We need a torque reaction arm for assembly benches. It carries a screwdriver so that it floats in the operator's hand, and takes the kick when the screw comes tight. The people using it drive screws all day and have sore wrists. A driver with its clamp weighs up to 2 kg and tightens to 20 N m. It should go up and down at least 430 mm, in and out at least 230 mm, reach at least 530 mm from its pivot, and swing right round. With a 2 kg driver, the lifting pull may change by 5 N at most from bottom to top. People move it at 0.5 m/s, sometimes fling it to its ends at 1 m/s, and lean on it with 150 N. If whatever carries the weight breaks, the driver mustn't drop more than 100 mm. There's no power or air for it.

It bolts to four M8 threads on 116 x 77 mm. Our driver clamps have a 12 mm spigot and four M6 screws on a 43 mm circle. The foot can be 160 x 120 mm at most, there's a shelf 1 m above the bench, and nothing may swing more than 250 mm behind the pivot. Keep it under 8 kg without the driver, so one person can carry and mount it. We sell through dealers, so they must be able to set it for any driver up to 2 kg and change worn parts with hand tools. For narrow benches they need to bring the outermost reach in to 480 mm or less.

Plan on 150 a year, at about 600 euros each to make. We're a small turning and milling shop. There's no money for moulds, dies or press tools, and one fitter builds them all.

**Design reasoning**

**What the arm has to hold**

The driver turns about a vertical axis, and so does the arm, so the arm cannot hold the torque as a torque. It holds it as a side force between pivot and screw: 20 N m / 0.53 m = 38 N at the required reach, and more closer in. Between the two, the arm bends.

The heavier case is a hand leaning on the driver: 150 N plus 20 N of driver, far from the pivot. The third case is a fling at 1 m/s into an end stop.

**Straight slides instead of an elbow**

A two-link arm needs two links of 265 mm to reach 530. With the driver 230 mm further in, its elbow stands √(265² − 150²) = 218 mm to the side, among the parts bins. A straight slide on a swivel stays in line with the driver.

If a fixed rail carried a moving carriage, its end would always stick out at full reach. So the carriage is fixed and the rail moves. Its rear end passes beside the column.

**One column for swivel and lift**

A separate swivel under a vertical guide needs two sets of bearings. A sleeve on a round column does both jobs with two bought bushes. They are slide-rotary ball bushes, 20 x 32 x 42, because plain linear ball bushes skid when turned. Their centres stand 112 mm apart in a 170 mm sleeve.

With the tool face at 593 mm, hand and driver give 170 N x 0.593 m = 101 N m, and the arm's weight adds about 6. In a 20 mm column that is 107 N m / 785 mm³ = 136 MPa, where even the unhardened core yields above 300, and each bush takes 107 / 0.112 = 0.96 kN. The column is hardened, chromed shafting 700 mm long. After base, collar, buffers and sleeve, that leaves 481 mm of lift.

The base is milled 6061, 140 x 100 x 25, pocketed from below to about 0.5 kg. A solid steel one would weigh 2.7 kg and break the 8 kg limit.

**Side plate and rail**

A 6061 plate, 360 x 45 x 12, lies in a slot across the sleeve. The slot's shoulders set its height. Four M4 screws hold it, and two dowels locate it lengthwise. Two more sets of holes, 85 mm apart, bring the outermost reach in to 508 or 423 mm.

The reach runs on a bought size 20 ball guide with a 369 mm rail. One round shaft would let the driver roll about it. Four M5 screws at 6 kN each hold the carriage by friction: 4 x 6000 N x 0.15 x 24.1 mm = 87 N m, against 170 N x 0.312 m = 53 N m from hand and driver.

The tool bracket is sawn from 6061 angle and milled. Its 7 mm face carries the given clamp pattern.

**Ends of travel that miss the delicate parts**

Going out, an O-ring on the rail would land on the carriage's plastic ball-return cap. A separate angle therefore straddles the rail 2 mm behind the cap, with its foot let into the side plate. Rail, bracket and driver are 3 kg, or 1.5 J at 1 m/s. A 6 mm cord of 90 Shore turns that into about 2.1 kN, an estimate still to be tested. At the angle's root this gives 2.1 kN x 13.1 mm / 94 mm³ = 293 MPa. 6061 yields at 240, so the angle is 7075, which yields at 460.

At the top of the lift, a steel disc clamped on the column's end takes the blow, so it bypasses the head's bearings. At the bottom, the blow goes through a collar into the base.

**Carrying the weight**

Arm and driver pull 41 N. A counterweight would weigh 4.2 kg, against less than 2 kg for a spring balancer, and would put the arm over 8 kg.

The power spring gives 414 N mm a turn and needs 6.5 turns for 41 N at a 65 mm radius. On a plain 65 mm drum the lift would unwind it by 1.18 turns, and the pull would drop by 7.5 N. So the rope's groove falls to a radius of 55 mm; the lift then takes 1.28 turns, and the drop is 2 N.

A worm with 20 turns to one of the spindle sets the tension through a 4 mm hexagon socket, and locks itself. Wheel and worm touch at a point, so both are hardened.

The spring's torque turns its case against stops, and the case holds a pawl in. If the spring breaks, a small coil spring turns the case back and swings the pawl into eight teeth in the cover. One tooth pitch is 2π x 65 / 8 = 51 mm of rope.

**A head that follows the arm**

The balancer hangs in an acetal head on two 6801 bearings, 145.5 mm apart between like faces. The bearings sit in an aluminium bush, not in plastic. The rope draws the head round after the arm, and damping grease between journal and bush calms it. A sliding acetal guide keeps the 2 mm rope in line with the drum, and stops a loose rope eye against a rubber sleeve.

**Making 150 a year**

Journal, spindle, rings and the head's bush are turned; the drum is turned and milled. Base, plate, bracket, the reach's stops and the head are milled. The balancer's case and cover need curved walls with bosses, so they are sand-cast in A356 and milled on their faces; this asks for draft, fillets and 1.5 mm of stock. A casting die at an assumed 15,000 euros would add 100 euros an arm in the first year, a sixth of the cost aim. The spring's case is spun from 1 mm DC01, which needs only a mandrel. The pawl is laser-cut from C45.

Rail guide, ball bushes, bearings, wipers, power spring, rope fittings, buffers and screws are bought.

**Building and servicing it**

The fitter clamps the column in the base, then builds sleeve, plate, guide and bracket as one arm and lowers it over the column. Upper buffer, lift stop, journal, head and balancer follow. The rope enters through a slit in the head, and its eye is screwed to the plate last.

Rings screwed into the sleeve's ends hold wipers and bushes, so once the arm is off the column, a dealer can change them with a pin spanner. Before the rope comes off, the arm is clamped at the top with the thumb screw described below, or its own 21 N would drop it, and the driver is removed. Then an M5 screw is turned in between the drum's spokes. The rope is the only cable; the driver brings its own lead.

Let go without its driver, the arm flies up with the 20 N that a 2 kg driver no longer weighs, unless it is clamped. So before a driver comes off, an M6 thumb screw in the sleeve is turned against the column. It sits between the ball bushes and costs no lift. At an assumed friction of 0.1, its brass tip must press with 21 N / 0.1 = 210 N to hold the arm either way, with the rope on or off. That takes 210 N x 0.2 x 6 mm = 0.25 N m, which fingers can give.

**Check against the brief**

- Lift: met, 481 mm. In and out: met, 260 mm. Reach: met, 593 mm. Narrow bench: met, 423 mm. The swivel has no stop.
- 2 kg driver: met. The spring wound tight pulls 3.8 N m / 65 mm = 58 N, against 41 N. The point contact of worm and wheel, an estimated 2300 MPa with that driver, is to be tested for wear.
- Pull over the lift: the spring's share is 2 N of the 5 N allowed. Friction is to be tested, as are the hand's effort at 0.5 m/s and the power spring's life in all-day use.
- 20 N m: met for strength. The narrow-bench setting with the rail in is worst: 20 / 0.163 = 123 N of side force, or 92 MPa in the column with the arm at the top. The column then sways about 5 mm.
- 150 N: column and carriage screws hold. The 0.96 kN on each bush is to be checked against its rating. The shoulders of the plate's seat are only 30 mm long for 107 N m, and are to be tested.
- Flings at 1 m/s: to be tested at every end, above all going in, where the buffer is only 10 x 6 mm. Its 0.47 cm³ of rubber would have to take 1.5 J, or 3.2 J/cm³, which is likely to crush it, so a larger one must be sized before release.
- Drop under 100 mm: to be tested for a broken spring. Missed for a broken rope, which nothing catches. Before release, the sleeve needs a catch that grips the column when the rope's pull is gone; its grip on the chrome is to be tested, and any height it adds comes out of the 481 − 430 = 51 mm of lift to spare. The wedge or lever that grips, and the spring that closes it, are still to be worked out, and the model does not yet have them.
- Foot: met, 140 x 100 mm. Height: met, 876 mm. Swing behind the pivot: met, 190 mm, and 222 mm at the narrow-bench setting with the rail in.
- Bench bolts and clamp face: met, as given.
- Mass: met, estimated at 6 to 7 kg, which leaves at least 1 kg for the missing rope catch.
- No power or air: met.
- Dealer service: met for setting the pull and for wipers, ball bushes and buffers, with hexagon keys, spanners and a pin spanner. The ball bearings are pressed in, and change with the head's bush or the drum. A new rope or power spring means opening the balancer, which is to be tested. The worm must unwind the spring first, and a way to keep the strip from leaping out of its case is still to be worked out. Going from a bare arm to a 2 kg driver takes about 60 turns of the key.
- 600 euros: not costed. Bought guides, sand castings, the spun case and the shared sleeve serve it. Quotes, casting patterns and shop hours must be added up before release.
- No moulds, dies or press tools: met, with only patterns and a mandrel. Whether one fitter can build 150 a year is to be timed on the first arms.

One more weak spot remains. The head lags a quick swing with the arm down, by an estimated 60 degrees, until it settles. The grease must be matched to a swing at 0.5 m/s; if that isn't enough, rope and guide must move further from the column.

design.py (build123d, millimetres) builds the pieces and their assembly, and ends with product, the parts list, where each made piece names the folder of its shop programs. Part 1 of 3:

FILE: design.py
"""Bench-mounted torque reaction arm: a sleeve that turns and slides on a column, a profile rail for the reach, a spring balancer."""
from functools import cache
from math import acos, asin, atan2, cos, degrees, hypot, pi, radians, sin, sqrt, tan

from build123d import *


# Screws: coarse pitch, clearance hole, counterbore and its depth
PITCH = {3: 0.5, 4: 0.7, 5: 0.8, 6: 1.0, 8: 1.25, 10: 1.5}
CLEAR = {3: 3.4, 4: 4.5, 5: 5.5, 6: 6.6, 8: 9.0}
CBORE = {3: (6, 3.5), 4: (8, 4.4), 5: (9.5, 5.4), 6: (11, 6.5), 8: (14, 9)}
LEAD_IN, PRESS = 0.5, 0.02  # chamfer on seats; how much smaller a dowel's or bearing's seat is
EDGE_BREAK = 0.3  # on cut edges and hole mouths that a hand meets
DRILL_POINT = tan(radians(31))  # height of a 118 degree point over its radius

# Base
BASE_L, BASE_W, BASE_T, BASE_EDGE = 140, 100, 25, 1
BASE_FRONT = 30  # column axis to the front face
BASE_MID = BASE_FRONT - BASE_L / 2
BOLT_PITCH = (116, 77)  # bench face: four M8 cap screws to ISO 4762
SPARE_HOLE_X = -70
RELIEF_FRONT, RELIEFS, RELIEF_CORNER, RELIEF_DEPTH = -18, [(87, 56), (68, 90)], 10, 19  # two crossed pockets in the underside

# Column, collar and buffers
COLUMN_D = 20  # 20 h6 over the chrome, in H7 bores
COLUMN_GROUND_D, COLUMN_L, COLUMN_EDGE = 19.96, 700, 0.4
COLUMN_TAP_DEPTH, PILOT_D, PILOT_L = 24, 10, 6
COLLAR_D, COLLAR_H = 35, 14
BUFFER_ID, CORD = 21, 5
LIFT_STOP_D, LIFT_STOP_T = 34, 3.5
LIFT_STOP_BORE = PILOT_D + 0.2

# Sleeve
SLEEVE_D, SLEEVE_L, SLEEVE_EDGE = 38, 170, 1
SLEEVE_Z = BASE_T + COLLAR_H + CORD
ARM_Z = SLEEVE_Z + SLEEVE_L / 2
SLEEVE_BORE = 20.5
BUSH_D, BUSH_L = 32, 42  # slide-rotary ball bush in an H7 seat
RING_D, RING_PITCH, RING_L, RING_THREAD_L, RING_NOSE_D, RING_RELIEF_D = 34, 1, 8, 6, 31.6, 34.3  # M34 x 1
SPANNER_CIRCLE, SPANNER_HOLE = 27, (2.5, 2)  # for a pin spanner, under the buffer
WIPER_D, WIPER_L, WIPER_OVERSIZE = 26, 4, 0.1
SEAT_Y, SEAT_PLAY = 11.5, 0.05  # column axis to the plate's seat; its shoulders take the arm's moment
NOTCH_W, NOTCH_DEPTH, SEAT_TAP_DEPTH = 5.5, 5, 9  # the seat's thin edges are notched, and each thread starts in full metal
CLAMP_SCREW_L, CLAMP_KNOB, CLAMP_TRAVEL = 16, (24, 8), 1  # M6 thumb screw between the ball bushes: holds the arm while its driver is off. A nylon patch keeps it backed out

# Side plate
PLATE_L, PLATE_H, PLATE_T, PLATE_CORNER = 360, 45, 12, 5
PLATE_REAR = -40
PLATE_FRONT = PLATE_REAR + PLATE_L
SEAT_W = PLATE_H + SEAT_PLAY
STATIONS = [85 * k for k in range(3)]
SQUARE = 28  # screw pattern of the stations
ANCHOR_X = 30  # rope anchor holes, either side of each station
PLATE_DOWEL_D, PLATE_DOWEL_L = 4, 16  # two dowels straddle the seat, and locate the plate only along the arm

# Rail guide: size 20 with the narrow block, to the catalogue sizes of an HSR 20R
CARRIAGE_X, CARRIAGE_L, CARRIAGE_STEEL, CARRIAGE_W, CARRIAGE_H = 281, 74, 50.8, 44, 26
CARRIAGE_PITCH, CARRIAGE_TAP_DEPTH = (36, 32), 6  # four M5
CARRIAGE_CORNER = 4.5
CAP_SCREWS, CAP_SINK = [(-15, 12), (15, 12)], 4
SEAL_T, SEAM, PORT_D, PORT_Z = 2, 0.5, 4, 6.5
GUIDE_H = 30  # carriage's seat to the rail's outer face
RAIL_L, RAIL_W, RAIL_H, RAIL_EDGE = 369, 20, 18, 1.2
RAIL_TAP_DEPTH = 11
RAIL_FACE_Y = -SEAT_Y - PLATE_T - GUIDE_H
RAIL_Y = RAIL_FACE_Y + RAIL_H / 2

# Stops of the reach
BUMPER_D, BUMPER_H, BUMPER_STUD = 10, 6, 6
STOP_D, STOP_T, STOP_FLAT = 34, 6, 15.5
REACH_RING_ID, REACH_CORD = 24, 6  # grips the rail's four edges and gives over its whole cord
REACH_STOP_T, REACH_STOP_W, CAP_GAP = 4, 36, 2  # between O-ring and carriage: it leads the blow into the side plate, and stands clear of the plastic cap
REACH_STOP_ROOT, REACH_STOP_CORNER, REACH_STOP_EDGE = 2, 3, 1
RAIL_WAY_PLAY, RAIL_WAY_CORNER = 1, 3.5  # its notch round the rail
FOOT_L, FOOT_T, FOOT_PLAY, FOOT_POCKET_CORNER = 16, 6, 0.1, 1.6  # its foot lies under the cap, in a pocket whose front wall takes the thrust
FOOT_SCREWS = [(8.5, side * 10) for side in (-1, 1)]  # two M4 from behind the plate
TONGUE_L, TONGUE_W, TONGUE_T = 10, 16, 4
INNER_TONGUE_T, FORK_PLAY, STOP_SCREW_HOLE = 6, 0.06, 4.2  # the screw passes through the rail into a second tongue, in double shear
WINDOW_PLAY, WINDOW_CORNER = 0.15, 1.6
REACH_STOP_X = CARRIAGE_X - CARRIAGE_L / 2 - CAP_GAP - REACH_STOP_T  # the O-ring meets this face, a little behind the carriage's end
STOP_X = REACH_STOP_X - REACH_CORD  # the face that the O-ring lies on
RAIL_REAR = STOP_X - STOP_T - TONGUE_L
TIP_GAP = 1  # the rail's cut end stands clear of the bracket, which its dowel alone locates
BRACKET_X = RAIL_REAR + RAIL_L + TIP_GAP
REACH = BRACKET_X - PLATE_FRONT - BUMPER_H

# Tool bracket: x from the back of the tool face, y up from the rail's middle, z out from the rail's face
BRACKET_T, BRACKET_LEG, BRACKET_FACE = 7, 62, 60
BRACKET_TOP, BRACKET_BOTTOM = 8, -50
BRACKET_H = BRACKET_TOP - BRACKET_BOTTOM
BRACKET_HEEL, BRACKET_FOOT, BRACKET_CORNER = -8, -12, 4
BRACKET_SCREWS = (-8, -51)
BRACKET_DOWEL_X, BRACKET_DOWEL_D = sum(BRACKET_SCREWS) / 2, 5
ACCESSORY_HOLES = [(BRACKET_DOWEL_X - 6, -4), (BRACKET_DOWEL_X + 6, -4), (-6.5, -8.5), (-6.5, -44)]
TOOL_CENTRE = (BRACKET_TOP - BRACKET_H / 2, -25.5)  # y, z
TOOL_PILOT, TOOL_CIRCLE, TOOL_SINK = 12, 43, 7.5
BUMPER_AT = (-2.5, -38)  # y, z on the back of the tool face

# Head: z from its underside
HEAD_Z, HEAD_H, HEAD_W, HEAD_EDGE = 704, 162, 56, 2
HEAD_FRONT, HEAD_BACK = 15, -50
NOSE_FLAT, NOSE_CORNER, NOSE_BLEND = 20, 4, 20  # a flat front, and a 45 degree facet blended into each cheek
NOSE_KNEE = HEAD_FRONT - (HEAD_W - NOSE_FLAT) / 2
NOSE_X = NOSE_KNEE - NOSE_BLEND * tan(radians(45 / 2))  # where the cheeks end
EAR_KNEE, EAR_X, EAR_TOP, EAR_UNDER, EAR_ROOT = -66, -100, 154, 145, 120.5
HEAD_OUTLINE = [(HEAD_FRONT, 0, 0), (HEAD_FRONT, HEAD_H, 0), (EAR_KNEE, HEAD_H, 30), (EAR_X, EAR_TOP, 5),
                (EAR_X, EAR_UNDER, 6), (HEAD_BACK, EAR_ROOT, 11), (HEAD_BACK, 0, 4)]  # x, z, corner radius
FORK_W, ROOF_END = 46, -78
POCKET_X, POCKET_FLOOR, POCKET_ROOF, POCKET_CORNER = -15, 8, 147, 52
LUG_SLOT_W, LUG_SLOT_END = 10.1, -48
SPACER_ID, SPACER_D, SPACER_L = 6.2, 8, 10  # fills the slot, so that the cross screw clamps solid
SLOT_CORNER = 3.5  # the cutter's radius stays in the fork's corners
HEAD_BORE, HEAD_LIP_D, HEAD_LIP = 25, 16, 3

# Rope guide: its throat takes the rope's side pull, and stops a loose eye against a rubber buffer. z from the head's underside
GUIDE_AT, GUIDE_SEAT, GUIDE_PLAY, ROPE_WAY_DEPTH = (-34.5, -6.5), 18, 0.2, 32
ROPE_BUFFER = (GUIDE_SEAT, 24, 8)  # takes 2 J, an eye that slips with the arm up, in 4 mm at 1.4 kN
THROAT_D, GUIDE_MOUTH, THROAT_BACK, GUIDE_BORE = 2.6, 3, 20, 11  # the mouth's radius runs on 20 degrees past the throat
GUIDE_FLANGE_T, GUIDE_EDGE, GUIDE_TOP, GUIDE_WAIST, GUIDE_WAIST_D = 2.5, 2, 16, (3, 13), 14.4
GUIDE_FACE = -ROPE_BUFFER[2] - GUIDE_FLANGE_T
THROAT_Z = GUIDE_FACE + GUIDE_MOUTH
GUIDE_SCREW_Z, GUIDE_SCREW_SINK = GUIDE_WAIST[1] - 4 / 2, 7  # the guide hangs on this screw's tip by its waist
SLIT_W, SLIT_DEPTH = 3, 14.5  # lets the finished rope in from behind

# Head swivel: two ball bearings in a metal bush, on a journal that stands in the column
BEARING_ID, BEARING_OD, BEARING_W, ABUTMENT_D, BEARING_LIP_D = 12, 21, 5, 14.5, 19  # 6801
INNER_SEAT_D, OUTER_SEAT_D, SEAT_LEAD_IN = 11.99, 20.99, 0.3  # standing inner rings on 12 g6, turning outer rings in 21 M7
HEAD_BUSH_Z, HEAD_BUSH_D, HEAD_BUSH_SEAT, LAND_L, WAIST_D = 7.5, 24.95, 5.5, 10, 18
HEAD_BUSH_L = HEAD_H - HEAD_LIP - HEAD_BUSH_Z
BUSH_SCREW_Z = HEAD_BUSH_Z + HEAD_BUSH_L / 2
SHANK_D, HEAD_BUSH_BORE = 11.6, 12.5  # damping grease of 100 Pa s fills the gap: 42 N mm s a radian against the head's swing
HEAD_BEARINGS_Z = [HEAD_Z + HEAD_BUSH_Z + z for z in (HEAD_BUSH_SEAT - BEARING_W, HEAD_BUSH_L - HEAD_BUSH_SEAT)]
JOURNAL_TOP, JOURNAL_TAP_DEPTH = HEAD_BEARINGS_Z[1] + BEARING_W + 0.1 - COLUMN_L, 14
SHOULDER_D, SHOULDER_TOP, FLATS_AF, FLATS_L = 16, 11, 13, 6
STUD_END, STUD_RELIEF = -20, (6.2, 2.5)  # M8
WASHER_D, WASHER_T, WASHER_GAP = 22, 4, 0.5
WASHER_HUB = HEAD_Z + HEAD_H + WASHER_GAP - COLUMN_L - JOURNAL_TOP
LIFT = COLUMN_L - CORD - SLEEVE_Z - SLEEVE_L

# Rope
ROPE_D, EYE_D, EYE_T, EYE_SHANK, EYE_L = 2, 10, 4, 5, 38
EYE_SPACER = (4.3, 8, 4)  # sets the eye under the drum's groove
ROPE_Y = -SEAT_Y + EYE_SPACER[2] + EYE_T / 2

# Balancer: z along its axis, from the head's middle toward the hub
BALANCER_X, BALANCER_Z = -99.5, 777
CASE_R, CASE_WALL, CASE_FACE, CASE_EDGE = 76, 3.5, 22, 4
JOINT_Z, COVER_FACE = 1, -FORK_W / 2
DRAFT, CAST_FILLET = 1.5, 2  # for the sand mould
STOCK = 1.5
LUG_R, LUG_ANGLE, LUG_D, LUG_HOLE, LUG_T, LUG_FEET = 88.5, 65, 22, SPACER_D + 0.2, 8, (50, 90)
SAFETY_R, SAFETY_ANGLE, SAFETY_D, SAFETY_HOLE, SAFETY_FEET = 88, 201, 16, 6, (191, 211)
HUB_FOOT_D, HUB_FOOT_TOP, HUB_D, HUB_TOP = 32, 27.5, 30, 42
CAP_STEP_D, CAP_STEP_TOP, CAP_D, CAP_TOP = 22, 46, 16, 49
BOSS_CIRCLE, BOSS_W, CASE_TAP_DEPTH, CASE_DOWEL_D, CASE_DOWEL_DEPTH = 143, 8, 11, 3, 6
BOSS_ANGLES = range(20, 360, 45)
SCREW_ANGLES, DOWEL_ANGLES = BOSS_ANGLES[::2], BOSS_ANGLES[1::4]
KEEPER_ANGLES, KEEPER_R, KEEPER_TOP = BOSS_ANGLES[:-1], 67.3, 17.5  # the case's bosses keep the rope's dead turn in its groove
CATCH_R = 68  # the cover's bosses are the teeth for the pawl
ROPE_SLOT_ANGLE, ROPE_SLOT_W, ROPE_SLOT_TOP = -32.5, 26, 15
STAY_R, STAY_SINK, STAY_BOSS_W, STAY_BOSS_TOP = 66, 11.2, 12, -11
COVER_BOSS_D, COVER_BOSS_TOP = 22, -17.2
JOURNAL_D, RUNNING = 10, 0.04

# Drum lock: screwed home, its tip stands between the drum's spokes, so that the rope can come off the arm. A nylon patch keeps it backed out
LOCK_R, LOCK_ANGLE, LOCK_BOSS_W, LOCK_BOSS_TOP, LOCK_SEAT = 23, 225, 14, 25.5, 24
LOCK_SCREW_L, LOCK_TRAVEL = 10, 4.5  # M5

# Tension adjuster: a worm along the slanted rod on the case's face. The spring presses it into its blind bore
MODULE, WHEEL_TEETH, WORM_PITCH_D, BACKLASH = 1, 20, 11.5, 0.1
WORM_LEAD = round(pi * MODULE, 3)
HELIX = 5
WORM_ANGLE, WORM_Z = 60, 32
WORM_OFFSET = (MODULE * WHEEL_TEETH + WORM_PITCH_D) / 2
BARREL, BARREL_W = (-15, 14), 19.6  # one plain barrel, as wide as the worm and a cast wall need
WORM_BORE, WORM_DRILL, WORM_BORE_END, WORM_TAIL, WORM_TAIL_END, WORM_NECK = 13.7, 13.5, -6.5, 6, -19, 8.6  # the drill's cone is the thrust seat
WORM_JOURNAL_L, WORM_THREAD, WORM_GROOVE, WORM_PLAY = 4, 6, 0.75, 0.15  # the play leaves room for hardening and zinc
WORM_SHOULDER, WORM_CONE_END = (WORM_BORE_END - (WORM_DRILL - d) / 2 * DRILL_POINT for d in (WORM_NECK, WORM_TAIL - WORM_PLAY))
CLIP_Z, CLIP_GROOVE_D, CLIP_GROOVE_W, CLIP_D, CLIP_T = -16.5, 5, 0.75, 11, 0.7  # DIN 6799 5, which carries no load
ROD_D, ROD_HEAD_D, ROD_HEAD_L, WORM_END = 4, 7, 8, 53
SOCKET_AF, SOCKET_DEPTH = 4, 4.5
WHEEL_W, WHEEL_POCKET_D = 8, 23
WHEEL_TOP = WORM_Z + WHEEL_W / 2
WHEEL_POCKET_TOP = WHEEL_TOP + 0.2
KEY_W, KEY_L, KEY_Z, KEY_SEAT, KEY_ROOF = 3, 12, 29, 1.8, 1.4  # DIN 6885 A 3 x 3 x 12
SPINDLE_ENDS, ARBOR, ARBOR_D = (-22.5, 42), (-17, 3), 24
JOURNAL_DEPTH = SPINDLE_ENDS[1] + 0.5 - WHEEL_POCKET_TOP
HOOK_W, HOOK_DEPTH = 1.5, 4.5

# Drum: a stepped cone with an open, round groove, one dead turn and then falling, so that the pull stays nearly even
DRUM_BACK, DRUM_FRONT, DRUM_R = 3.5, 17, 66.5
RECESS, RECESS_FLOOR = (28, 51), 13.5
SPOKES, SPOKE_W, WINDOW_END, WINDOW_RADII = 6, 4, 44.5, (10, 6.5)  # one sector stays whole for the rope's nest
COIL_RELIEF, COIL_RELIEF_DEPTH = (39, 47), 2  # the outer coils ride up the spring case's corner, and must not rub on the drum
GROOVE_R, GROOVE_Z, GROOVE_PITCH, GROOVE_FALL, GROOVE_TURNS = 65, 14.9, 3.8, 8, 2.43  # of the rope's centre, until its eye meets the guide
GROOVE_ROOT, GROOVE_LIP, WALL_LEAN, LIP_LEAN = 1.3, 0.6, 3, 20  # both flanks lean clear of the rope on its way to the guide
STEP_START, RUN_OUT = 0.85, 45  # turns before the cone begins; length of the groove's straight ends
ENTRY_ANGLE, ENTRY_W, ENTRY_FLOOR, HORN_R, ENTRY_CORNER = 55, 2.5, 13.8, 10, 1.5  # the rope's way in from the rim
NEST_STEP, NEST_START, NEST, NEST_FLOOR, ROPE_SCREW_AT = 17, 50, (5, 10), 9.3, (-6, 52)  # the stop sleeve's closed nest, along that way
ROPE_SLEEVE_D, ROPE_SLEEVE_L, ROPE_WASHER = 4, 7, (4.3, 12, 1)
STROKE_TURNS = (GROOVE_R - sqrt(GROOVE_R ** 2 - GROOVE_FALL * LIFT / pi)) / GROOVE_FALL
DRUM_RATIO = 360 * STROKE_TURNS / LIFT  # degrees a mm of lift, at the mean radius

# Power spring: 414 N mm a turn; arm and rated tool take 6.5 turns (990 MPa), and it is wound tight at 9.1 (1400 MPa)
CAN_ID, CAN_T, CAN_FLOOR, CAN_BEND, CAN_FLANGE_D, CAN_HOLE, CAN_CIRCLE = 88, 1, -17, 2, 109.4, 28, 101
CAN_TOP = DRUM_BACK - 0.2  # the case floats under the heads of three shoulder screws
CAN_SCREW_ANGLES, DRUM_TAP_DEPTH = range(50, 360, 120), 5.5
CAN_SHOULDER, CAN_SCREW_HEAD, CAN_THREAD_L = (4, 1.6), (7, 1.8), 4.5  # DIN 923 M3 x 1.6
CAN_SLOT_W, CAN_SLOT_RUN = 4.2, 3.5  # the spring's torque bears on the slots' ends
STRIP_W, STRIP_T, STRIP_L, STRIP_Z, COILS, OUTER_COIL_R = 20, 0.9, 3800, -6.75, 22, 42
TAIL_W, TAIL_BEND, TAIL_LEG, TAIL_ANGLE = 12, 0.7, 6, 230  # the narrowed outer end, folded back round a notch in the case's wall
TAIL_NOTCH_W, TAIL_NOTCH_R, TAIL_NOTCH_FLOOR, TAIL_WAY = 5, 45.3, -13.5, 11  # it comes in through so many degrees of the flange's bend

# Spring-break catch. Wound, the spring turns its case to the slots' ends, and the flange holds the pawl in by its pin, whatever shape the coils take.
# That needs 0.7 N m, and the bare arm alone gives 0.9 to 1.4. Without it, the pawl's spring turns the case back and swings the pawl into the cover's teeth
PIVOT_R, PIVOT_ANGLE, PIVOT_SINK = 55, 151, 4
PIVOT_D, PIVOT_L, PIVOT_HEAD, PIVOT_THREAD_L = 6, 12, (10, 4.5), 9.5  # ISO 7379 6 x 12, M5
PAWL_T, PAWL_Z, PAWL_HUB_R, PAWL_HEEL, PAWL_TIP, PAWL_GAP, PAWL_SWING = 6, -4.3, 7, -26.5, (10.5, -30), 1.2, 16
PAWL_PIN_AT, PAWL_PIN_D, PAWL_PIN_L, PIN_POCKET_W, PIN_POCKET_DEPTH = (-4, -7), 3, 10, 5, 3
FLANK_LEAN, FLANK_FOOT, PIVOT_ROOM, NOTCH_CORNER = 25, 3, 7.5, 1.5  # the flange's notch, whose slanted flank bears on the pin
PAWL_SPRING_D, PAWL_SPRING_WIRE, PAWL_SPRING_COILS, PAWL_SPRING_HOLE, PAWL_SPRING_FREE = 4, 0.5, 20, 12, 25  # 8.7 N with the pawl in
PAWL_SPRING_L = PAWL_SPRING_HOLE + PAWL_GAP
PAWL_LEAN = degrees(acos((CAN_ID / 2 + CAN_T + PAWL_GAP + PAWL_HUB_R) / PIVOT_R))  # its straight side faces the spring case
PAWL_SPRING_AT = (-PIVOT_R * sin(radians(PAWL_LEAN)), PAWL_T / 2)  # square to the case's wall


def polar(r, angle):
    return r * cos(radians(angle)), r * sin(radians(angle))


PIN_X, PIN_Z = BALANCER_X + polar(LUG_R, LUG_ANGLE)[0], BALANCER_Z + polar(LUG_R, LUG_ANGLE)[1]
LUG_Y = -JOINT_Z - LUG_T / 2
SQUARE_HOLES = [(i * SQUARE / 2, j * SQUARE / 2) for i in (-1, 1) for j in (-1, 1)]
CARRIAGE_HOLES = [(i * CARRIAGE_PITCH[0] / 2, j * CARRIAGE_PITCH[1] / 2) for i in (-1, 1) for j in (-1, 1)]
WORM_PLANE = Plane((*polar(WORM_OFFSET, WORM_ANGLE - 90), WORM_Z), x_dir=(*polar(1, WORM_ANGLE + 90), 0), z_dir=(*polar(1, WORM_ANGLE), 0))  # x toward the wheel
UP = (Align.CENTER, Align.CENTER, Align.MIN)
DOWN = (Align.CENTER, Align.CENTER, Align.MAX)
ON_ENTRY = Location((GROOVE_R, HORN_R * tan(radians(ENTRY_ANGLE / 2)), 0), (0, 0, ENTRY_ANGLE))  # y along the rope, toward its sleeve
ON_PAWL = Location((*polar(PIVOT_R, PIVOT_ANGLE), PAWL_Z), (0, 0, PIVOT_ANGLE - PAWL_LEAN))
FOLD_R = TAIL_BEND + STRIP_T / 2
TAIL_LEAN = degrees(acos((OUTER_COIL_R + FOLD_R) / ((CAN_ID + CAN_T) / 2)))  # between the spring's tail and the wall that it is folded round
TAIL_L = (OUTER_COIL_R + FOLD_R) * tan(radians(TAIL_LEAN))
SPRING_ANGLE = TAIL_ANGLE + TAIL_LEAN  # where the tail leaves the coils


def pawl_pin(swing):
    """The pin's place on the drum, with the pawl swung out so far."""
    return tuple((ON_PAWL * Rot(0, 0, swing) * Pos(*PAWL_PIN_AT)).position)[:2]


def case_slip(swing):
    """How far the spring case has turned back by then."""
    def flank(x, y):
        return degrees(atan2(y, x) - asin(offset / hypot(x, y)))

    offset = Vector(pawl_pin(0)).dot(Vector(polar(1, PIVOT_ANGLE + FLANK_LEAN + 90)))
    return flank(*pawl_pin(0)) - flank(*pawl_pin(swing))


def outline(points, plane=Plane.XY):
    """A sketch through (u, v) or (u, v, corner radius)."""
    with BuildSketch(plane) as sketch:
        with BuildLine():
            Polyline(*[p[:2] for p in points], close=True)
        make_face()
        for p in points:
            if len(p) > 2 and p[2]:
                fillet(sketch.vertices().sort_by_distance((p[0], p[1], 0))[0], p[2])
    return sketch.sketch


def turned(points):
    """Half a section through (radius, z), to revolve about z."""
    return outline(points, Plane.XZ)


def drilled(d, depth, core=None, core_depth=None, sink=0):
    """A blind hole down from z = 0 with its drill point; a thread or reamed seat has a smaller, deeper core."""
    r, deep = (core or d) / 2, core_depth or depth
    step = [(d / 2, -depth), (r, -depth)] if core else []
    mouth = [(sink / 2, 0), (d / 2, (d - sink) / 2)] if sink else [(d / 2, 0)]
    with BuildPart() as hole:
        revolve(turned([(0, 0), *mouth, *step, (r, -deep), (0, -deep - r * DRILL_POINT)]), Axis.Z)
    return hole.part


def tap_drill(d):
    return round(d - PITCH[d], 1)


def tap_drill_depth(d, depth):
    return depth + 3 * PITCH[d]


def tapped(d, depth):
    return drilled(d, depth, tap_drill(d), tap_drill_depth(d, depth))


def ream_drill(d):
    return round(d - 0.2, 1)


def reamed(d, depth):
    return drilled(d, depth, ream_drill(d), depth + 1)


# ---------------------------------------------------------------- stand

def make_base():
    with BuildPart() as base:
        with Locations((BASE_MID, 0)):
            Box(BASE_L, BASE_W, BASE_T, align=UP)
        chamfer(base.edges().filter_by(Axis.Z), BASE_EDGE)
        Hole(COLUMN_D / 2)
        chamfer(base.edges().group_by(Axis.Z)[-1], BASE_EDGE)
        with Locations((BASE_MID, 0, BASE_T)):
            with GridLocations(*BOLT_PITCH, 2, 2):
                CounterBoreHole(CLEAR[8] / 2, CBORE[8][0] / 2, CBORE[8][1])
        with BuildSketch():
            for length, width in RELIEFS:
                with Locations((RELIEF_FRONT - length / 2, 0)):
                    RectangleRounded(length, width, RELIEF_CORNER)
        extrude(amount=RELIEF_DEPTH, mode=Mode.SUBTRACT)
        chamfer(base.edges().group_by(Axis.Z)[0], EDGE_BREAK)
        chamfer([e for e in base.edges().group_by(Axis.Z)[-1].filter_by(GeomType.CIRCLE) if e.radius < COLUMN_D / 2], EDGE_BREAK)
        with Locations((SPARE_HOLE_X, 0, BASE_T)):
            Hole(5 / 2)  # M5
        with Locations(Plane.YZ.offset(BASE_FRONT)):
            with Locations((0, BASE_T / 2)):
                CounterSinkHole(10 / 2, 11 / 2, BASE_FRONT, 90)  # M10 clamp screw
    return base.part


def make_column():
    with BuildPart() as column:
        Cylinder(COLUMN_GROUND_D / 2, COLUMN_L, align=UP)
        chamfer(column.edges().filter_by(GeomType.CIRCLE), COLUMN_EDGE)
        with Locations((0, 0, COLUMN_L)):
            add(drilled(PILOT_D, PILOT_L + 1.5), mode=Mode.SUBTRACT)
            add(tapped(8, COLUMN_TAP_DEPTH), mode=Mode.SUBTRACT)
    return column.part


def make_lift_stop():
    """Ends the lift on the column itself, so that no blow goes through the head or its bearings."""
    with BuildPart() as stop:
        Cylinder(LIFT_STOP_D / 2, LIFT_STOP_T, align=UP)
        chamfer(stop.edges().filter_by(GeomType.CIRCLE), LEAD_IN)
        Hole(LIFT_STOP_BORE / 2)
    return stop.part


def make_head_journal():
    """Screws into the column's top (z = 0), clamps the lift stop and carries both of the head's bearings."""
    pilot, seat, shank, relief, c = (PILOT_D - PRESS) / 2, INNER_SEAT_D / 2, SHANK_D / 2, STUD_RELIEF[0] / 2, LEAD_IN
    low, high = (z - COLUMN_L for z in HEAD_BEARINGS_Z)
    with BuildPart() as journal:
        revolve(turned([(0, STUD_END), (8 / 2 - 1, STUD_END), (8 / 2, STUD_END + 1), (8 / 2, -PILOT_L - STUD_RELIEF[1]), (relief, -PILOT_L - STUD_RELIEF[1]),
                        (relief, -PILOT_L), (pilot - c, -PILOT_L), (pilot, c - PILOT_L), (pilot, LIFT_STOP_T), (SHOULDER_D / 2, LIFT_STOP_T),
                        (SHOULDER_D / 2, SHOULDER_TOP), (ABUTMENT_D / 2, SHOULDER_TOP), (ABUTMENT_D / 2, low), (seat, low), (seat, low + BEARING_W),
                        (shank, low + BEARING_W + 1), (shank, high - 1), (seat, high), (seat, JOURNAL_TOP - c), (seat - c, JOURNAL_TOP), (0, JOURNAL_TOP)]), Axis.Z)
        with Locations((0, 0, SHOULDER_TOP)):
            with GridLocations(FLATS_AF + SHOULDER_D, 0, 2, 1):
                Box(SHOULDER_D, SHOULDER_D, FLATS_L, align=DOWN, mode=Mode.SUBTRACT)
        with Locations((0, 0, JOURNAL_TOP)):
            add(tapped(5, JOURNAL_TAP_DEPTH), mode=Mode.SUBTRACT)
    return journal.part


def make_foot_collar():
    with BuildPart() as collar:
        Cylinder(COLLAR_D / 2, COLLAR_H, align=UP)
        Hole(COLUMN_D / 2)
        chamfer(collar.edges().filter_by(GeomType.CIRCLE), LEAD_IN)
        with BuildSketch(Plane.XZ):
            with Locations((0, COLLAR_H / 2)):
                Circle(6 / 2)  # M6 set screw
        extrude(amount=-COLLAR_D, mode=Mode.SUBTRACT)
    return collar.part


# ---------------------------------------------------------------- arm

DOWEL_NOTCH_X = (SQUARE - PLATE_DOWEL_D + NOTCH_W) / 2 - PRESS
NOTCHES = [*SQUARE_HOLES, (-DOWEL_NOTCH_X, 0), (DOWEL_NOTCH_X, 0)]  # centres of their round ends


def make_sleeve():
    end, r, seat, c = SLEEVE_L / 2, SLEEVE_D / 2, BUSH_D / 2, SEAT_LEAD_IN
    half = [(r, end - SLEEVE_EDGE), (r - SLEEVE_EDGE, end), (RING_D / 2, end), (RING_D / 2, end - RING_THREAD_L),
            (RING_RELIEF_D / 2, end - RING_THREAD_L), (RING_RELIEF_D / 2, end - RING_L), (seat + c, end - RING_L), (seat, end - RING_L - c),
            (seat, end - RING_L - BUSH_L), (SLEEVE_BORE / 2, end - RING_L - BUSH_L)]
    seat_plane = Plane.XZ.offset(SEAT_Y)
    with BuildPart() as sleeve:
        revolve(turned(half + [(u, -v) for u, v in reversed(half)]), Axis.Z)
        with BuildSketch(seat_plane):
            Rectangle(SLEEVE_D, SEAT_W)
        extrude(amount=r, mode=Mode.SUBTRACT)
        with BuildSketch(seat_plane):
            for x, y in NOTCHES:
                SlotCenterPoint((1.5 * x, y), (x, y), NOTCH_W)
        extrude(amount=-NOTCH_DEPTH, mode=Mode.SUBTRACT)
        with Locations(seat_plane.offset(-NOTCH_DEPTH)):
            with Locations(*SQUARE_HOLES):
                add(tapped(4, SEAT_TAP_DEPTH), mode=Mode.SUBTRACT)
        with BuildSketch(Plane.XZ):
            Circle(6 / 2)  # M6 lift clamp
        extrude(amount=-SLEEVE_D, mode=Mode.SUBTRACT)
    return sleeve.part


def make_wiper_ring():
    """Screws into the sleeve's end against the ball bush, holds the wiper, and gives the buffer a face (z = 0)."""
    r, nose, c = RING_D / 2, RING_NOSE_D / 2, LEAD_IN
    with BuildPart() as ring:
        revolve(turned([(SLEEVE_BORE / 2, 0), (r, 0), (r, RING_THREAD_L - (r - nose)), (nose, RING_THREAD_L), (nose, RING_L), (WIPER_D / 2 + c, RING_L),
                        (WIPER_D / 2, RING_L - c), (WIPER_D / 2, RING_L - WIPER_L), (SLEEVE_BORE / 2, RING_L - WIPER_L)]), Axis.Z)
        with Locations(Rot(180, 0, 0)):
            with PolarLocations(SPANNER_CIRCLE / 2, 2):
                add(drilled(*SPANNER_HOLE), mode=Mode.SUBTRACT)
    return ring.part


FOOT_POCKET_AT, FOOT_POCKET = (REACH_STOP_X + FOOT_L / 2, 0), (FOOT_L + 2 * FOOT_PLAY, REACH_STOP_W + 2 * FOOT_PLAY, FOOT_POCKET_CORNER)


def make_side_plate():
    """z = 0 is the face that lies on the sleeve."""
    with BuildPart() as plate:
        with Locations((PLATE_REAR + PLATE_L / 2, 0)):
            Box(PLATE_L, PLATE_H, PLATE_T, align=UP)
        chamfer(plate.edges().filter_by(Axis.Z), PLATE_CORNER)
        with Locations(*[(x, 0, PLATE_T) for x in STATIONS]):
            with Locations(*SQUARE_HOLES):
                CounterBoreHole(CLEAR[4] / 2, CBORE[4][0] / 2, CBORE[4][1])
            with GridLocations(SQUARE, 0, 2, 1):
                Hole((PLATE_DOWEL_D - PRESS) / 2)
            with GridLocations(2 * ANCHOR_X, 0, 2, 1):
                Hole(4 / 2)  # M4
        with Locations(Location((CARRIAGE_X, 0, 0), (180, 0, 0))):
            with Locations(*CARRIAGE_HOLES):
                CounterBoreHole(CLEAR[5] / 2, CBORE[5][0] / 2, CBORE[5][1])
        with BuildSketch(Plane.XY.offset(PLATE_T)):
            with Locations(FOOT_POCKET_AT):
                RectangleRounded(*FOOT_POCKET)
        extrude(amount=-FOOT_T, mode=Mode.SUBTRACT)
        with Locations((REACH_STOP_X, 0, PLATE_T)):
            with Locations(*FOOT_SCREWS):
                Hole(CLEAR[4] / 2)
        levels = plate.edges().group_by(Axis.Z)
        chamfer(levels[0] + levels[-1], EDGE_BREAK)
    return plate.part


RAIL_WAY_W, RAIL_WAY_FLOOR = RAIL_W + 2 * RAIL_WAY_PLAY, GUIDE_H - RAIL_H - RAIL_WAY_PLAY


def make_reach_stop():
    """An angle that straddles the rail behind the carriage. x = 0 is the face that the O-ring meets, z = 0 the side plate's outer face."""
    section = [(0, -FOOT_T), (FOOT_L, -FOOT_T), (FOOT_L, 0), (REACH_STOP_T, 0, REACH_STOP_ROOT), (REACH_STOP_T, CARRIAGE_H), (0, CARRIAGE_H)]
    with BuildPart() as stop:
        extrude(outline(section, Plane.XZ), REACH_STOP_W / 2, both=True)
        fillet(stop.edges().filter_by(Axis.X).group_by(Axis.Z)[-1], REACH_STOP_CORNER)
        ends = stop.edges().group_by(Axis.X)
        chamfer(ends[0].sort_by(Axis.Z)[1:] + ends[-1].filter_by(Axis.Z), REACH_STOP_EDGE)
        with BuildSketch(Plane.YZ):
            with Locations((0, RAIL_WAY_FLOOR)):
                RectangleRounded(RAIL_WAY_W, CARRIAGE_H, RAIL_WAY_CORNER, align=(Align.CENTER, Align.MIN))
        extrude(amount=REACH_STOP_T, mode=Mode.SUBTRACT)
        with Locations(*FOOT_SCREWS):
            Hole(4 / 2)  # M4
    return stop.part


STOP_TONGUES = [(RAIL_H / 2, RAIL_H / 2 + TONGUE_T), (-RAIL_H / 2 - INNER_TONGUE_T, -RAIL_H / 2 - FORK_PLAY)]  # from x to x


def make_rail_stop():
    """A flat disc with a fork behind it. z along the rail, from the O-ring's face; x out from the rail's middle."""
    with BuildPart() as stop:
        with BuildSketch():
            Circle(STOP_D / 2)
            split(bisect_by=Plane.YZ.offset(STOP_FLAT), keep=Keep.BOTTOM)
            RectangleRounded(RAIL_H + 2 * WINDOW_PLAY, RAIL_W + 2 * WINDOW_PLAY, WINDOW_CORNER, mode=Mode.SUBTRACT)
        extrude(amount=-STOP_T)
        with BuildSketch(Plane.XY.offset(-STOP_T)):
            for start, end in STOP_TONGUES:
                with Locations(((start + end) / 2, 0)):
                    Rectangle(end - start, TONGUE_W)
        extrude(amount=-TONGUE_L)
        with Locations(Location((STOP_TONGUES[0][1], 0, -STOP_T - TONGUE_L / 2), (0, 90, 0))):
            CounterBoreHole(4 / 2, STOP_SCREW_HOLE / 2, TONGUE_T + 1)  # M4 in the inner tongue
    return stop.part


BRACKET_OUTLINE = [(BRACKET_T, BRACKET_TOP), (-BRACKET_LEG, BRACKET_TOP, BRACKET_CORNER), (-BRACKET_LEG, BRACKET_HEEL, BRACKET_CORNER),
                   (BRACKET_FOOT, BRACKET_BOTTOM, BRACKET_CORNER), (BRACKET_T, BRACKET_BOTTOM)]


def make_tool_bracket():
    with BuildPart() as bracket:
        extrude(outline(BRACKET_OUTLINE), BRACKET_T, dir=(0, 0, 1))
        with Locations((0, BRACKET_TOP, BRACKET_T)):
            Box(BRACKET_T, BRACKET_H, BRACKET_FACE, align=(Align.MIN, Align.MAX, Align.MAX))
        with Locations(*[(x, 0, BRACKET_T) for x in BRACKET_SCREWS]):
            CounterBoreHole(CLEAR[4] / 2, CBORE[4][0] / 2, CBORE[4][1])
        with Locations((BRACKET_DOWEL_X, 0)):
            Hole((BRACKET_DOWEL_D + PRESS) / 2)
        with Locations(*ACCESSORY_HOLES):
            Hole(3 / 2)  # M3
        with Locations(Plane.YZ.offset(BRACKET_T)):  # tool face: pilot 12 H7, four M6
            with Locations(TOOL_CENTRE):
                CounterSinkHole(TOOL_PILOT / 2, TOOL_PILOT / 2 + LEAD_IN, BRACKET_T, 90)
                with PolarLocations(TOOL_CIRCLE / 2, 4):
                    CounterSinkHole(6 / 2, TOOL_SINK / 2, BRACKET_T, 90)
            with Locations(BUMPER_AT):
                Hole(4 / 2, BRACKET_T)  # M4
    return bracket.part


# ---------------------------------------------------------------- head

HEAD_POCKET = [(2 * EAR_X, POCKET_FLOOR), (POCKET_X, POCKET_FLOOR, POCKET_CORNER), (POCKET_X, POCKET_ROOF, POCKET_CORNER), (2 * EAR_X, POCKET_ROOF)]
FORK_GAP = [(2 * EAR_X, -FORK_W / 2), (ROOF_END, -FORK_W / 2, SLOT_CORNER), (ROOF_END, LUG_Y - LUG_SLOT_W / 2),
            (LUG_SLOT_END, LUG_Y - LUG_SLOT_W / 2, SLOT_CORNER), (LUG_SLOT_END, LUG_Y + LUG_SLOT_W / 2, SLOT_CORNER),
            (ROOF_END, LUG_Y + LUG_SLOT_W / 2), (ROOF_END, FORK_W / 2, SLOT_CORNER), (2 * EAR_X, FORK_W / 2)]
LUG_SLOT_FLOOR = POCKET_ROOF - 5
NOSE = [(NOSE_KNEE, HEAD_W / 2, NOSE_BLEND), (HEAD_FRONT, NOSE_FLAT / 2, NOSE_CORNER), (HEAD_FRONT, -NOSE_FLAT / 2, NOSE_CORNER), (NOSE_KNEE, -HEAD_W / 2, NOSE_BLEND)]
PIN_THREAD_END = 21  # y at which the M6 thread opens into a clearance hole


def make_head():
    half, c = HEAD_W / 2, LEAD_IN
    with BuildPart() as head:
        extrude(outline(HEAD_OUTLINE, Plane.XZ), half, both=True)
        extrude(outline([(2 * EAR_X, half), *NOSE, (2 * EAR_X, -half)]), HEAD_H, dir=(0, 0, 1), mode=Mode.INTERSECT)
        rim = [e for e in head.edges() if abs((e @ 0.5).Y) > half - 0.01 or (e @ 0.5).X > NOSE_X + 1]
        fillet([e for e in rim if (e @ 0.5).X < NOSE_X - 1 or abs((e % 0.5).Z) < 0.01], HEAD_EDGE)
        extrude(outline(HEAD_POCKET, Plane.XZ), FORK_W / 2, both=True, mode=Mode.SUBTRACT)
        extrude(outline(FORK_GAP, Plane.XY.offset(LUG_SLOT_FLOOR)), HEAD_H, dir=(0, 0, 1), mode=Mode.SUBTRACT)
        revolve(turned([(0, 0), (HEAD_BORE / 2 + c, 0), (HEAD_BORE / 2, c), (HEAD_BORE / 2, HEAD_H - HEAD_LIP), (HEAD_LIP_D / 2, HEAD_H - HEAD_LIP),
                        (HEAD_LIP_D / 2, HEAD_H - c), (HEAD_LIP_D / 2 + c, HEAD_H), (0, HEAD_H)]), Axis.Z, mode=Mode.SUBTRACT)
        with Locations(Location((POCKET_X, 0, BUSH_SCREW_Z), (0, -90, 0))):
            add(drilled(CLEAR[4], -POCKET_X), mode=Mode.SUBTRACT)  # bush screw
        with Locations(Location(GUIDE_AT, (180, 0, 0))):
            add(drilled(GUIDE_SEAT, ROPE_WAY_DEPTH, sink=GUIDE_SEAT + 2 * c), mode=Mode.SUBTRACT)
        with Locations(GUIDE_AT):
            Box(-HEAD_BACK, SLIT_W, SLIT_DEPTH, align=(Align.MAX, Align.CENTER, Align.MIN), mode=Mode.SUBTRACT)
        with Locations(Location((GUIDE_AT[0], half, GUIDE_SCREW_Z), (-90, 0, 0))):
            CounterBoreHole(4 / 2, CBORE[4][0] / 2, GUIDE_SCREW_SINK, half - GUIDE_AT[1])  # M4
        with Locations(Plane.XZ.offset(half)):
            with Locations((PIN_X, PIN_Z - HEAD_Z)):
                CounterBoreHole(CLEAR[6] / 2, CBORE[6][0] / 2, CBORE[6][1], half + LUG_Y)
                Hole(6 / 2)  # M6
        with Locations(Location((PIN_X, half, PIN_Z - HEAD_Z), (-90, 0, 0))):
            add(drilled(CLEAR[6], half - PIN_THREAD_END), mode=Mode.SUBTRACT)
        with Locations(Location((BALANCER_X + STAY_R, half, BALANCER_Z - HEAD_Z), (-90, 0, 0))):
            CounterSinkHole(CLEAR[5] / 2, STAY_SINK / 2, half - FORK_W / 2, 90)  # stay screw
    return head.part


def make_head_bush():
    """Lines the acetal head, so that both bearings sit in metal. Its middle land takes the screw that holds it."""
    r, waist, seat, lip, c, middle = HEAD_BUSH_D / 2, WAIST_D / 2, OUTER_SEAT_D / 2, BEARING_LIP_D / 2, SEAT_LEAD_IN, HEAD_BUSH_L / 2
    half = [(r, LAND_L / 2), (waist, LAND_L / 2), (waist, middle - LAND_L), (r, middle - LAND_L), (r, middle - LEAD_IN), (r - LEAD_IN, middle),
            (seat + c, middle), (seat, middle - c), (seat, middle - HEAD_BUSH_SEAT), (lip, middle - HEAD_BUSH_SEAT),
            (lip, middle - HEAD_BUSH_SEAT - 1), (HEAD_BUSH_BORE / 2, middle - HEAD_BUSH_SEAT - 1)]
    with BuildPart() as bush:
        revolve(turned(half + [(u, -v) for u, v in reversed(half)]), Axis.Z)
        with BuildSketch(Plane.YZ):
            Circle(4 / 2)  # M4
        extrude(amount=-r, mode=Mode.SUBTRACT)
    return bush.part


def make_top_washer():
    c = LEAD_IN
    with BuildPart() as washer:
        revolve(turned([(0, -WASHER_HUB), (ABUTMENT_D / 2, -WASHER_HUB), (ABUTMENT_D / 2, 0), (WASHER_D / 2, 0),
                        (WASHER_D / 2, WASHER_T - c), (WASHER_D / 2 - c, WASHER_T), (0, WASHER_T)]), Axis.Z)
        Hole(CLEAR[5] / 2)
    return washer.part


THROAT_CENTRE = THROAT_D / 2 + GUIDE_MOUTH  # of the mouth's arc
THROAT_END = (THROAT_CENTRE - polar(GUIDE_MOUTH, THROAT_BACK)[0], THROAT_Z + polar(GUIDE_MOUTH, THROAT_BACK)[1])
GUIDE_BORE_END = THROAT_END[1] + (GUIDE_BORE / 2 - THROAT_END[0]) * DRILL_POINT


def make_rope_guide():
    """Slides in the head's floor. It is threaded on the rope, with its buffer, before the eye is swaged."""
    r, waist, bore, flange, c = (GUIDE_SEAT - GUIDE_PLAY) / 2, GUIDE_WAIST_D / 2, GUIDE_BORE / 2, ROPE_BUFFER[1] / 2, LEAD_IN
    low, high = GUIDE_WAIST
    with BuildPart() as guide:
        with BuildSketch(Plane.XZ):
            with BuildLine():
                Polyline((THROAT_CENTRE, GUIDE_FACE), (flange - GUIDE_EDGE, GUIDE_FACE), (flange, GUIDE_FACE + GUIDE_EDGE), (flange, -ROPE_BUFFER[2]),
                         (r, -ROPE_BUFFER[2]), (r, low), (waist, low), (waist, high), (r, high), (r, GUIDE_TOP - c), (r - c, GUIDE_TOP),
                         (bore, GUIDE_TOP), (bore, GUIDE_BORE_END), THROAT_END)
                ThreePointArc(THROAT_END, (THROAT_D / 2, THROAT_Z), (THROAT_CENTRE, GUIDE_FACE))
            make_face()
        revolve(axis=Axis.Z)
    return guide.part


# ---------------------------------------------------------------- balancer

def lug_outline(radius, angle, d, feet):
    """An eye on the rim, with straight flanks down to two feet in the wall."""
    cx, cy = polar(radius, angle)
    with BuildSketch() as lug:
        with BuildLine():
            roots, tips = [polar(CASE_R - 1, a) for a in feet], []
            for (x, y), side in zip(roots, (1, -1)):
                way = degrees(atan2(y - cy, x - cx) + side * acos(d / 2 / hypot(x - cx, y - cy)))
                tips.append((cx + polar(d / 2, way)[0], cy + polar(d / 2, way)[1]))
            Line(roots[0], tips[0])
            ThreePointArc(tips[0], polar(radius + d / 2, angle), tips[1])
            Line(tips[1], roots[1])
            Line(roots[1], roots[0])
        make_face()
    return lug.sketch


def shell_section(rim, face, wall, inside):
    """Half the section of a drafted cup, open at z = rim; or of the room inside it."""
    way = 1 if face > rim else -1
    lean = abs(face - rim) * tan(radians(DRAFT))
    if inside:
        return turned([(0, rim), (CASE_R - CASE_WALL, rim), (CASE_R - CASE_WALL - lean, face - way * wall, 3), (0, face - way * wall)])
    return turned([(0, rim), (CASE_R, rim), (CASE_R - lean, face, CASE_EDGE), (0, face)])

def arch(span, width):
    """A drafted, round-topped block about the worm's axis, standing on the case's face."""
    foot = WORM_Z - CASE_FACE + 1
    lean = tan(radians(2))
    with BuildPart() as block:
        with BuildSketch(WORM_PLANE.offset(span[0] - 1)):
            with BuildLine():
                x, y = polar(width / 2, 2)
                ThreePointArc((x, y), (0, width / 2), (-x, y))
                Polyline((-x, y), (-x - (foot + y) * lean, -foot), (x + (foot + y) * lean, -foot), (x, y))
            make_face()
        extrude(amount=span[1] - span[0] + 2)
        with BuildSketch(Plane(WORM_PLANE.origin + WORM_PLANE.z_dir * sum(span) / 2 - Vector(0, 0, foot), x_dir=WORM_PLANE.z_dir, z_dir=(0, 0, 1))):
            Rectangle(span[1] - span[0] + 2 * foot * lean, 2 * width)
        extrude(amount=foot + width, taper=2, mode=Mode.INTERSECT)
    return block.part


def bosses(angles, inner, floor, rim, width=BOSS_W):
    """Drafted blocks along the wall, from a cup's floor to its rim; inner is their radius at the rim."""
    lean, outer = abs(rim - floor) * tan(radians(DRAFT)), CASE_R - CASE_WALL / 2
    with BuildPart() as block:
        for z, grow in ((floor, lean), (rim, 0)):
            with BuildSketch(Plane.XY.offset(z)):
                with Locations(((inner - grow + outer) / 2, 0)):
                    RectangleRounded(outer - inner + grow, width + 2 * grow, 1)
        loft(ruled=True)
    return [Rot(0, 0, a) * block.part for a in angles]


def lock_boss():
    """A drafted lobe on the hub's foot, blended into the case's face."""
    with BuildPart() as lobe:
        with Locations((0, 0, CASE_FACE)):
            Cylinder(LOCK_R + LOCK_BOSS_W, 1, align=DOWN)
        with BuildSketch(Plane.XY.offset(CASE_FACE)):
            SlotCenterPoint(polar(LOCK_R - LOCK_BOSS_W / 2, LOCK_ANGLE), polar(LOCK_R, LOCK_ANGLE), LOCK_BOSS_W)
        extrude(amount=LOCK_BOSS_TOP - CASE_FACE, taper=2 * DRAFT)
        fillet(lobe.faces().filter_by(Plane.XY).sort_by(Axis.Z)[1].inner_wires()[0].edges(), CAST_FILLET)
    return lobe.part


@cache
def case_casting():
    """The case as it leaves the sand, with stock on the joint face, the keepers and the hub."""
    rim = JOINT_Z - STOCK
    with BuildPart() as casting:
        revolve(shell_section(rim, CASE_FACE, CASE_WALL, False), Axis.Z)
        for lug in ((LUG_R, LUG_ANGLE, LUG_D, LUG_FEET), (SAFETY_R, SAFETY_ANGLE, SAFETY_D, SAFETY_FEET)):
            extrude(Pos(0, 0, rim) * lug_outline(*lug), LUG_T + STOCK, dir=(0, 0, 1), taper=DRAFT)
        on_lugs = casting.edges().filter_by_position(Axis.Z, JOINT_Z + LUG_T - 0.01, JOINT_Z + LUG_T + 0.01)
        fillet([e for e in on_lugs if hypot((e @ 0.5).X, (e @ 0.5).Y) < CASE_R], CAST_FILLET)
        revolve(shell_section(rim, CASE_FACE, CASE_WALL, True), Axis.Z, mode=Mode.SUBTRACT)
        add(bosses(KEEPER_ANGLES, KEEPER_R - STOCK, CASE_FACE - CASE_WALL + 0.5, rim))
        add(arch(BARREL, BARREL_W))
        fillet(casting.edges().filter_by_position(Axis.Z, CASE_FACE - 0.01, CASE_FACE + 0.01).filter_by(GeomType.LINE), CAST_FILLET)
        add(lock_boss())
        top, foot, lean = CAP_TOP + STOCK, HUB_FOOT_D / 2, tan(radians(DRAFT))
        revolve(turned([(0, CASE_FACE - 1), (foot + 3, CASE_FACE - 1), (foot + 3, CASE_FACE), (foot, CASE_FACE, CAST_FILLET),
                        (foot - (HUB_FOOT_TOP - CASE_FACE) * lean, HUB_FOOT_TOP), (HUB_D / 2, HUB_FOOT_TOP),
                        (HUB_D / 2 - (top - HUB_FOOT_TOP) * lean, top), (0, top)]), Axis.Z)
    return casting.part


def make_balancer_case():
    joint = Location((0, 0, JOINT_Z), (180, 0, 0))
    with BuildPart() as case:
        add(case_casting())
        split(bisect_by=Plane.XY.offset(JOINT_Z), keep=Keep.TOP)
        revolve(turned([(0, CAP_TOP), (CAP_D / 2 - LEAD_IN, CAP_TOP), (CAP_D / 2, CAP_TOP - LEAD_IN), (CAP_D / 2, CAP_STEP_TOP), (CAP_STEP_D / 2, CAP_STEP_TOP),
                        (CAP_STEP_D / 2, HUB_TOP), (HUB_D, HUB_TOP), (HUB_D, CAP_TOP + 5), (0, CAP_TOP + 5)]), Axis.Z, mode=Mode.SUBTRACT)
        Cylinder(KEEPER_R, KEEPER_TOP, align=UP, mode=Mode.SUBTRACT)
        with Locations((0, 0, WHEEL_POCKET_TOP)):
            Cylinder(WHEEL_POCKET_D / 2, WHEEL_POCKET_TOP, align=DOWN, mode=Mode.SUBTRACT)
        with Locations(Location((0, 0, WHEEL_POCKET_TOP), (180, 0, 0))):
            add(reamed(JOURNAL_D, JOURNAL_DEPTH), mode=Mode.SUBTRACT)
        with Locations(*[Pos(*polar(BOSS_CIRCLE / 2, a)) * joint for a in SCREW_ANGLES]):
            add(tapped(3, CASE_TAP_DEPTH), mode=Mode.SUBTRACT)
        with Locations(*[Pos(*polar(BOSS_CIRCLE / 2, a)) * joint for a in DOWEL_ANGLES]):
            add(reamed(CASE_DOWEL_D - PRESS, CASE_DOWEL_DEPTH), mode=Mode.SUBTRACT)
        with Locations((*polar(LOCK_R, LOCK_ANGLE), LOCK_BOSS_TOP)):
            CounterBoreHole(5 / 2, CBORE[5][0] / 2, LOCK_BOSS_TOP - LOCK_SEAT)  # M5
        with Locations(polar(LUG_R, LUG_ANGLE)):
            Hole(LUG_HOLE / 2)
        with Locations(polar(SAFETY_R, SAFETY_ANGLE)):
            Hole(SAFETY_HOLE / 2)
        with PolarLocations(CASE_R, 1, ROPE_SLOT_ANGLE):
            Box(4 * CASE_WALL, ROPE_SLOT_W, ROPE_SLOT_TOP, align=UP, mode=Mode.SUBTRACT)
        with Locations(WORM_PLANE.offset(WORM_BORE_END)):
            Cylinder(WORM_BORE / 2, BARREL[1] + 3 - WORM_BORE_END, align=UP, mode=Mode.SUBTRACT)
            Cone(0, WORM_DRILL / 2, WORM_DRILL / 2 * DRILL_POINT, align=DOWN, mode=Mode.SUBTRACT)
        with Locations(WORM_PLANE):
            Cylinder(WORM_TAIL / 2, -WORM_TAIL_END, align=DOWN, mode=Mode.SUBTRACT)
    return case.part


@cache
def cover_casting():
    """The cover as it leaves the sand, with stock on both faces and on the middle boss."""
    rim, face, floor = JOINT_Z + STOCK, COVER_FACE - STOCK, COVER_FACE + CASE_WALL
    with BuildPart() as casting:
        revolve(shell_section(rim, face, CASE_WALL + STOCK, False), Axis.Z)
        revolve(shell_section(rim, face, CASE_WALL + STOCK, True), Axis.Z, mode=Mode.SUBTRACT)
        add(bosses(BOSS_ANGLES, CATCH_R, floor - 0.5, rim))
        add(bosses([0], STAY_R - STAY_BOSS_W / 2, floor - 0.5, STAY_BOSS_TOP, STAY_BOSS_W))
        r, top = COVER_BOSS_D / 2, COVER_BOSS_TOP + STOCK
        revolve(turned([(0, floor - 1), (r + 2.5, floor - 1), (r + 2.5, floor), (r, floor, CAST_FILLET), (r - 0.3, top), (0, top)]), Axis.Z)
    return casting.part


def make_balancer_cover():
    with BuildPart() as cover:
        add(cover_casting())
        split(bisect_by=Plane.XY.offset(JOINT_Z), keep=Keep.BOTTOM)
        split(bisect_by=Plane.XY.offset(COVER_FACE), keep=Keep.TOP)
        with Locations((0, 0, COVER_BOSS_TOP)):
            Cylinder(COVER_BOSS_D, 2 * STOCK, align=UP, mode=Mode.SUBTRACT)
            CounterSinkHole(JOURNAL_D / 2, JOURNAL_D / 2 + 0.3, counter_sink_angle=90)
        with Locations(*[Location((*polar(BOSS_CIRCLE / 2, a), COVER_FACE), (180, 0, 0)) for a in SCREW_ANGLES]):
            CounterBoreHole(CLEAR[3] / 2, CBORE[3][0] / 2, CBORE[3][1])
        with Locations(*[(*polar(BOSS_CIRCLE / 2, a), JOINT_Z) for a in DOWEL_ANGLES]):
            add(reamed(CASE_DOWEL_D + PRESS, CASE_DOWEL_DEPTH), mode=Mode.SUBTRACT)
        with Locations((STAY_R, 0)):
            Hole(5 / 2)  # M5
    return cover.part


def groove_point(turns):
    """Radius and height of the rope's centre, so many turns clockwise from where it enters the groove."""
    return GROOVE_R - GROOVE_FALL * max(turns - 1, 0), GROOVE_Z - GROOVE_PITCH * turns


def groove_section(turns):
    """A round root between the wall of the step before and a low lip."""
    r, z = groove_point(turns)
    apex = Vector(r - ROPE_D / 2 + GROOVE_ROOT, z) - Vector(polar(GROOVE_ROOT / sin(radians(WALL_LEAN + LIP_LEAN) / 2), (WALL_LEAN - LIP_LEAN) / 2))
    flanks = [apex + Vector(polar(3 * GROOVE_FALL, lean)) for lean in (-LIP_LEAN, WALL_LEAN)]
    return Rot(0, 0, -360 * turns) * turned([(apex.X, apex.Y, GROOVE_ROOT), *[(p.X, p.Y) for p in flanks]])


def step_radius(turns):
    return GROOVE_R + GROOVE_LIP - GROOVE_FALL * (turns - 1)


def step_section(turns):
    """All that lies outside the groove's lip and behind it."""
    r, z, rim, back = step_radius(turns), groove_point(turns)[1], DRUM_R + 2, DRUM_BACK - 1
    return Rot(0, 0, -360 * turns) * turned([(r, back), (rim, back), (rim, z), (r, z)])


def spiral(section, start):
    """The section carried round the drum, half a turn at a time, and straight out at the small end."""
    stops = [start, *[k / 2 for k in range(int(2 * start) + 1, int(2 * GROOVE_TURNS) + 1)], GROOVE_TURNS]
    with BuildPart(mode=Mode.PRIVATE):
        pieces = [loft([section(a + (b - a) * k / 12) for k in range(13)], mode=Mode.PRIVATE) for a, b in zip(stops, stops[1:])]
        return [*pieces, extrude(section(GROOVE_TURNS), RUN_OUT, dir=(*polar(1, -360 * GROOVE_TURNS - 90), 0), mode=Mode.PRIVATE)]


def on_entry(x, y):
    return tuple((ON_ENTRY * Pos(x, y)).position)[:2]


def entry_outline():
    """From the nest out through the rim, and round the horn into the groove."""
    w = ENTRY_W / 2
    knee = on_entry(-w, w * tan(radians(ENTRY_ANGLE / 2)))
    return [on_entry(-w, NEST_START + 1), (*knee, HORN_R - w), (knee[0], -2, ENTRY_CORNER), (DRUM_R + 8, -2), on_entry(w, -10), on_entry(w, NEST_START + 1)]


WINDOW_APEX = SPOKE_W / 2 / sin(pi / SPOKES)
WINDOW_HALF = (WINDOW_END - WINDOW_APEX) * tan(pi / SPOKES)
DRUM_WINDOW = [(WINDOW_END, -WINDOW_HALF, WINDOW_RADII[1]), (WINDOW_END, WINDOW_HALF, WINDOW_RADII[1]), (WINDOW_APEX, 0, WINDOW_RADII[0])]
WINDOW_ANGLES = [ENTRY_ANGLE + 360 * k / SPOKES for k in range(1, SPOKES)]
PIN_POCKET = [pawl_pin(-3 * PAWL_SWING), pawl_pin(PAWL_SWING)]  # centres of its ends
